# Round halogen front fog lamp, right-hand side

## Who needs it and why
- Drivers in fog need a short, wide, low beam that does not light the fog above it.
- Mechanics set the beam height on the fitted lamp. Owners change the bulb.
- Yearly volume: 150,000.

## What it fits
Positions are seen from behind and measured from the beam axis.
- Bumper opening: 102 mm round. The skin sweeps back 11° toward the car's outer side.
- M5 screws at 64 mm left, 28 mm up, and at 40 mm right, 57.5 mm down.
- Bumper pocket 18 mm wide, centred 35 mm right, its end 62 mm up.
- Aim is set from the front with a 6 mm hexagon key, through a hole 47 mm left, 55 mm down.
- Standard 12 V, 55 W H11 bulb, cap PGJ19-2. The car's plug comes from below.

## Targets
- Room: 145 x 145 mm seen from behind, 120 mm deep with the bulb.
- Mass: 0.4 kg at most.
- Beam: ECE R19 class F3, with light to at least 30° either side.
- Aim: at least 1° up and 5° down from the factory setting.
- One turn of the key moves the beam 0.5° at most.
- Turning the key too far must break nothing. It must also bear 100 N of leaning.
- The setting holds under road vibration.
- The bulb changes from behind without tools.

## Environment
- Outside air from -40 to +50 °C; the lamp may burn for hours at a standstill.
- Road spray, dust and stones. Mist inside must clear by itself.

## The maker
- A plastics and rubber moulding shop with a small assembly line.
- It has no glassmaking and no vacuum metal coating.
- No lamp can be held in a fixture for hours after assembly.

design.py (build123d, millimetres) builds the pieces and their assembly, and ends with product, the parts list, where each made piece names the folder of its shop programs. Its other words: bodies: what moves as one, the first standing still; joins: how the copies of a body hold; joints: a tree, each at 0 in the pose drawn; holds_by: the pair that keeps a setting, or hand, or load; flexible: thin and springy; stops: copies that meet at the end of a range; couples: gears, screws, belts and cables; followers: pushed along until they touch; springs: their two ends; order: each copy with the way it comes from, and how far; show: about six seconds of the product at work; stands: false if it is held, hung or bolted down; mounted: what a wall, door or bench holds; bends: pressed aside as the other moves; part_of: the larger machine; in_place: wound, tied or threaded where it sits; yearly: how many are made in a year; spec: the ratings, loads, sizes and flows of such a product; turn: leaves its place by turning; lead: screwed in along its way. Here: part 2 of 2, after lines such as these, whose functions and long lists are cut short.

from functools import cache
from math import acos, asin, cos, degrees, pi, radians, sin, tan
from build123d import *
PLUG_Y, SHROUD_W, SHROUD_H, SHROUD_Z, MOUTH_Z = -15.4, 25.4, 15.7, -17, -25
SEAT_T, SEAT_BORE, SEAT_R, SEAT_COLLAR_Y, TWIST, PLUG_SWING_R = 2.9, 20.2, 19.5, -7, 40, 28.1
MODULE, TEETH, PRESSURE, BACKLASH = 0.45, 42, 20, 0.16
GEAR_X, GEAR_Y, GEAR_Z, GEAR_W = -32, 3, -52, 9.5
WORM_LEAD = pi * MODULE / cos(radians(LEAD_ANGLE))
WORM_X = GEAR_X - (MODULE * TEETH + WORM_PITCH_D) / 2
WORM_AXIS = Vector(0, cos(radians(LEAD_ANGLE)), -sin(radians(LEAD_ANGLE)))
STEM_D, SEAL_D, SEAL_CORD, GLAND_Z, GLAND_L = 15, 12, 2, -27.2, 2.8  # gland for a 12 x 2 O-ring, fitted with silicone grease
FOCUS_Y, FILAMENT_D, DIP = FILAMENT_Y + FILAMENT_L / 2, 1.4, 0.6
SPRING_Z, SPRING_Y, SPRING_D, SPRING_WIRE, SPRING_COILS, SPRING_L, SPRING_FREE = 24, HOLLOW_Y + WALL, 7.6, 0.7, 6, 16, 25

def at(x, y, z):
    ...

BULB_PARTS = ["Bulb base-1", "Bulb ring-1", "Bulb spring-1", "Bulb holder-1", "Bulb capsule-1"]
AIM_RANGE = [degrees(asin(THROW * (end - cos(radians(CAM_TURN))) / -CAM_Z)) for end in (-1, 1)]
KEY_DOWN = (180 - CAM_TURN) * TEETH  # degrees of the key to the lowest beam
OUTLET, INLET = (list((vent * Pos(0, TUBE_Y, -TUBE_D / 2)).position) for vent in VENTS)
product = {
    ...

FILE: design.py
    "joins": [["Lens seal-1", "Housing-1", "glue"], ["Lens-1", "Lens seal-1", "glue"], ["Lens-1", "Housing-1", "snap"],
              ["Reflector-1", "Pivot block-1", "snap"], ["Reflector-1", "Pivot block-2", "snap"],
              ["Shaft collar-1", "Worm shaft-1", "snap"], ["Upper vent elbow-1", "Housing-1", "press"], ["Lower vent elbow-1", "Housing-1", "press"]],

    "joints": [
        {"name": "key", "type": "hinge", "on": "frame", "moves": "worm", "at": at(WORM_X, GEAR_Y, GEAR_Z), "axis": list(WORM_AXIS), "range": [0, 360 * TEETH]},  # once round the eccentric
        {"name": "gear", "type": "hinge", "on": "frame", "moves": "gear", "at": at(GEAR_X, GEAR_Y, GLAND_Z), "axis": [0, 0, 1]},
        {"name": "aim", "type": "hinge", "on": "frame", "moves": "reflector", "at": at(0, FOCUS_Y, 0), "axis": [1, 0, 0], "range": AIM_RANGE},
        {"name": "bayonet", "type": "hinge", "on": "frame", "moves": "bulb", "at": at(0, 0, 0), "axis": [0, -1, 0], "range": [0, TWIST], "holds_by": ["Bulb ring-1", "Housing-1"]},
    ],
    "couples": [{"follows": "gear", "drive": "key", "ratio": 1 / TEETH, "between": ["Adjuster gear-1", "Worm shaft-1"]}],
    "followers": [{"joint": "aim", "between": ["Reflector-1", "Adjuster gear-1"], "toward": -1}],
    "bends": [["Bulb spring-1", "Housing-1"]],
    "springs": [{"copy": "Aim spring-1", "from": ["frame", at(0, SPRING_Y, SPRING_Z)], "to": ["reflector", at(0, SPRING_Y + SPRING_L, SPRING_Z)]}],
    "stops": [{"joint": "bayonet", "at": end, "between": ["Bulb holder-1", "Housing-1"]} for end in (0, TWIST)],
    "order": [
        {"put": ["Housing-1"]},
        {"group": "gear", "steps": [{"put": ["Adjuster gear-1"]}, {"put": ["O-ring-1"], "from": [0, 0, 1], "travel": 25}]},
        {"put": ["@gear"], "from": [0, 0, -1], "travel": 60},
        {"put": ["Stem clip-1"], "from": [0, 1, 0], "travel": 60},
        {"put": ["Worm shaft-1"], "path": [list(WORM_AXIS * 14 * WORM_LEAD), list(WORM_AXIS * 55)], "lead": WORM_LEAD, "at": at(WORM_X, GEAR_Y, GEAR_Z)},
        {"put": ["Shaft collar-1"], "from": list(-WORM_AXIS), "travel": 20},
        *[{"put": [f"{piece}-1", f"{piece}-2"], "from": [0, 1, 0], "travel": 50} for piece in ("Pivot block", "Block washer", "Block screw")],
        {"put": ["Aim spring-1"], "from": [0, 1, 0], "travel": 60},
        {"put": ["Reflector-1"], "from": [0, 1, 0], "travel": 60},
        {"put": ["Lens seal-1"], "in_place": "poured"},
        {"put": ["Lens-1"], "from": [0, 1, 0], "travel": 30},
        {"put": BULB_PARTS, "turn": {"at": at(0, 0, 0), "axis": [0, -1, 0], "angle": TWIST}, "from": [0, -1, 0], "travel": 65},  # for a later change, the upper elbow turns aside
        {"group": "upper vent", "steps": [{"put": ["Upper vent elbow-1"]}, {"put": ["Vent filter-1"], "from": [0, 1, 0], "travel": 15}]},
        {"group": "lower vent", "steps": [{"put": ["Lower vent elbow-1"]}, {"put": ["Vent filter-2"], "from": [0, 1, 0], "travel": 15}]},
        {"put": ["@upper vent"], "from": [0, -1, 0], "travel": 30},
        {"put": ["@lower vent"], "from": [0, -1, 0], "travel": 30},
    ],
    "spec": {"volts": 12, "watts": 55, "grams": 350,
             "work": [{"drive": "key", "by": "hand", "out": "aim", "travel": 6.4, "newtons": 100}],
             "loads": [{"joint": "key", "newton_metres": 0.2},  # the drive has no stop, so the key meets only its friction: 0.02 Nm greased, about 0.2 dry
                       {"on": "Worm shaft-1", "newtons": 100, "way": list(-WORM_AXIS)},  # leaning on the key
                       {"on": "Bulb base-1", "newtons": 75, "way": [0, 0, 1], "at": at(0, PLUG_Y, MOUTH_Z)}],  # pushing the plug home
             "flows": [{"of": "air", "bar": 0.05, "in": INLET, "out": OUTLET, "bore": 3}]},  # through both felt filters
    "show": [{"light": True, "seconds": 1}, {"move": {"key": KEY_DOWN}, "seconds": 3, "steady": True}, {"move": {"key": 0}, "seconds": 2, "steady": True}],
}
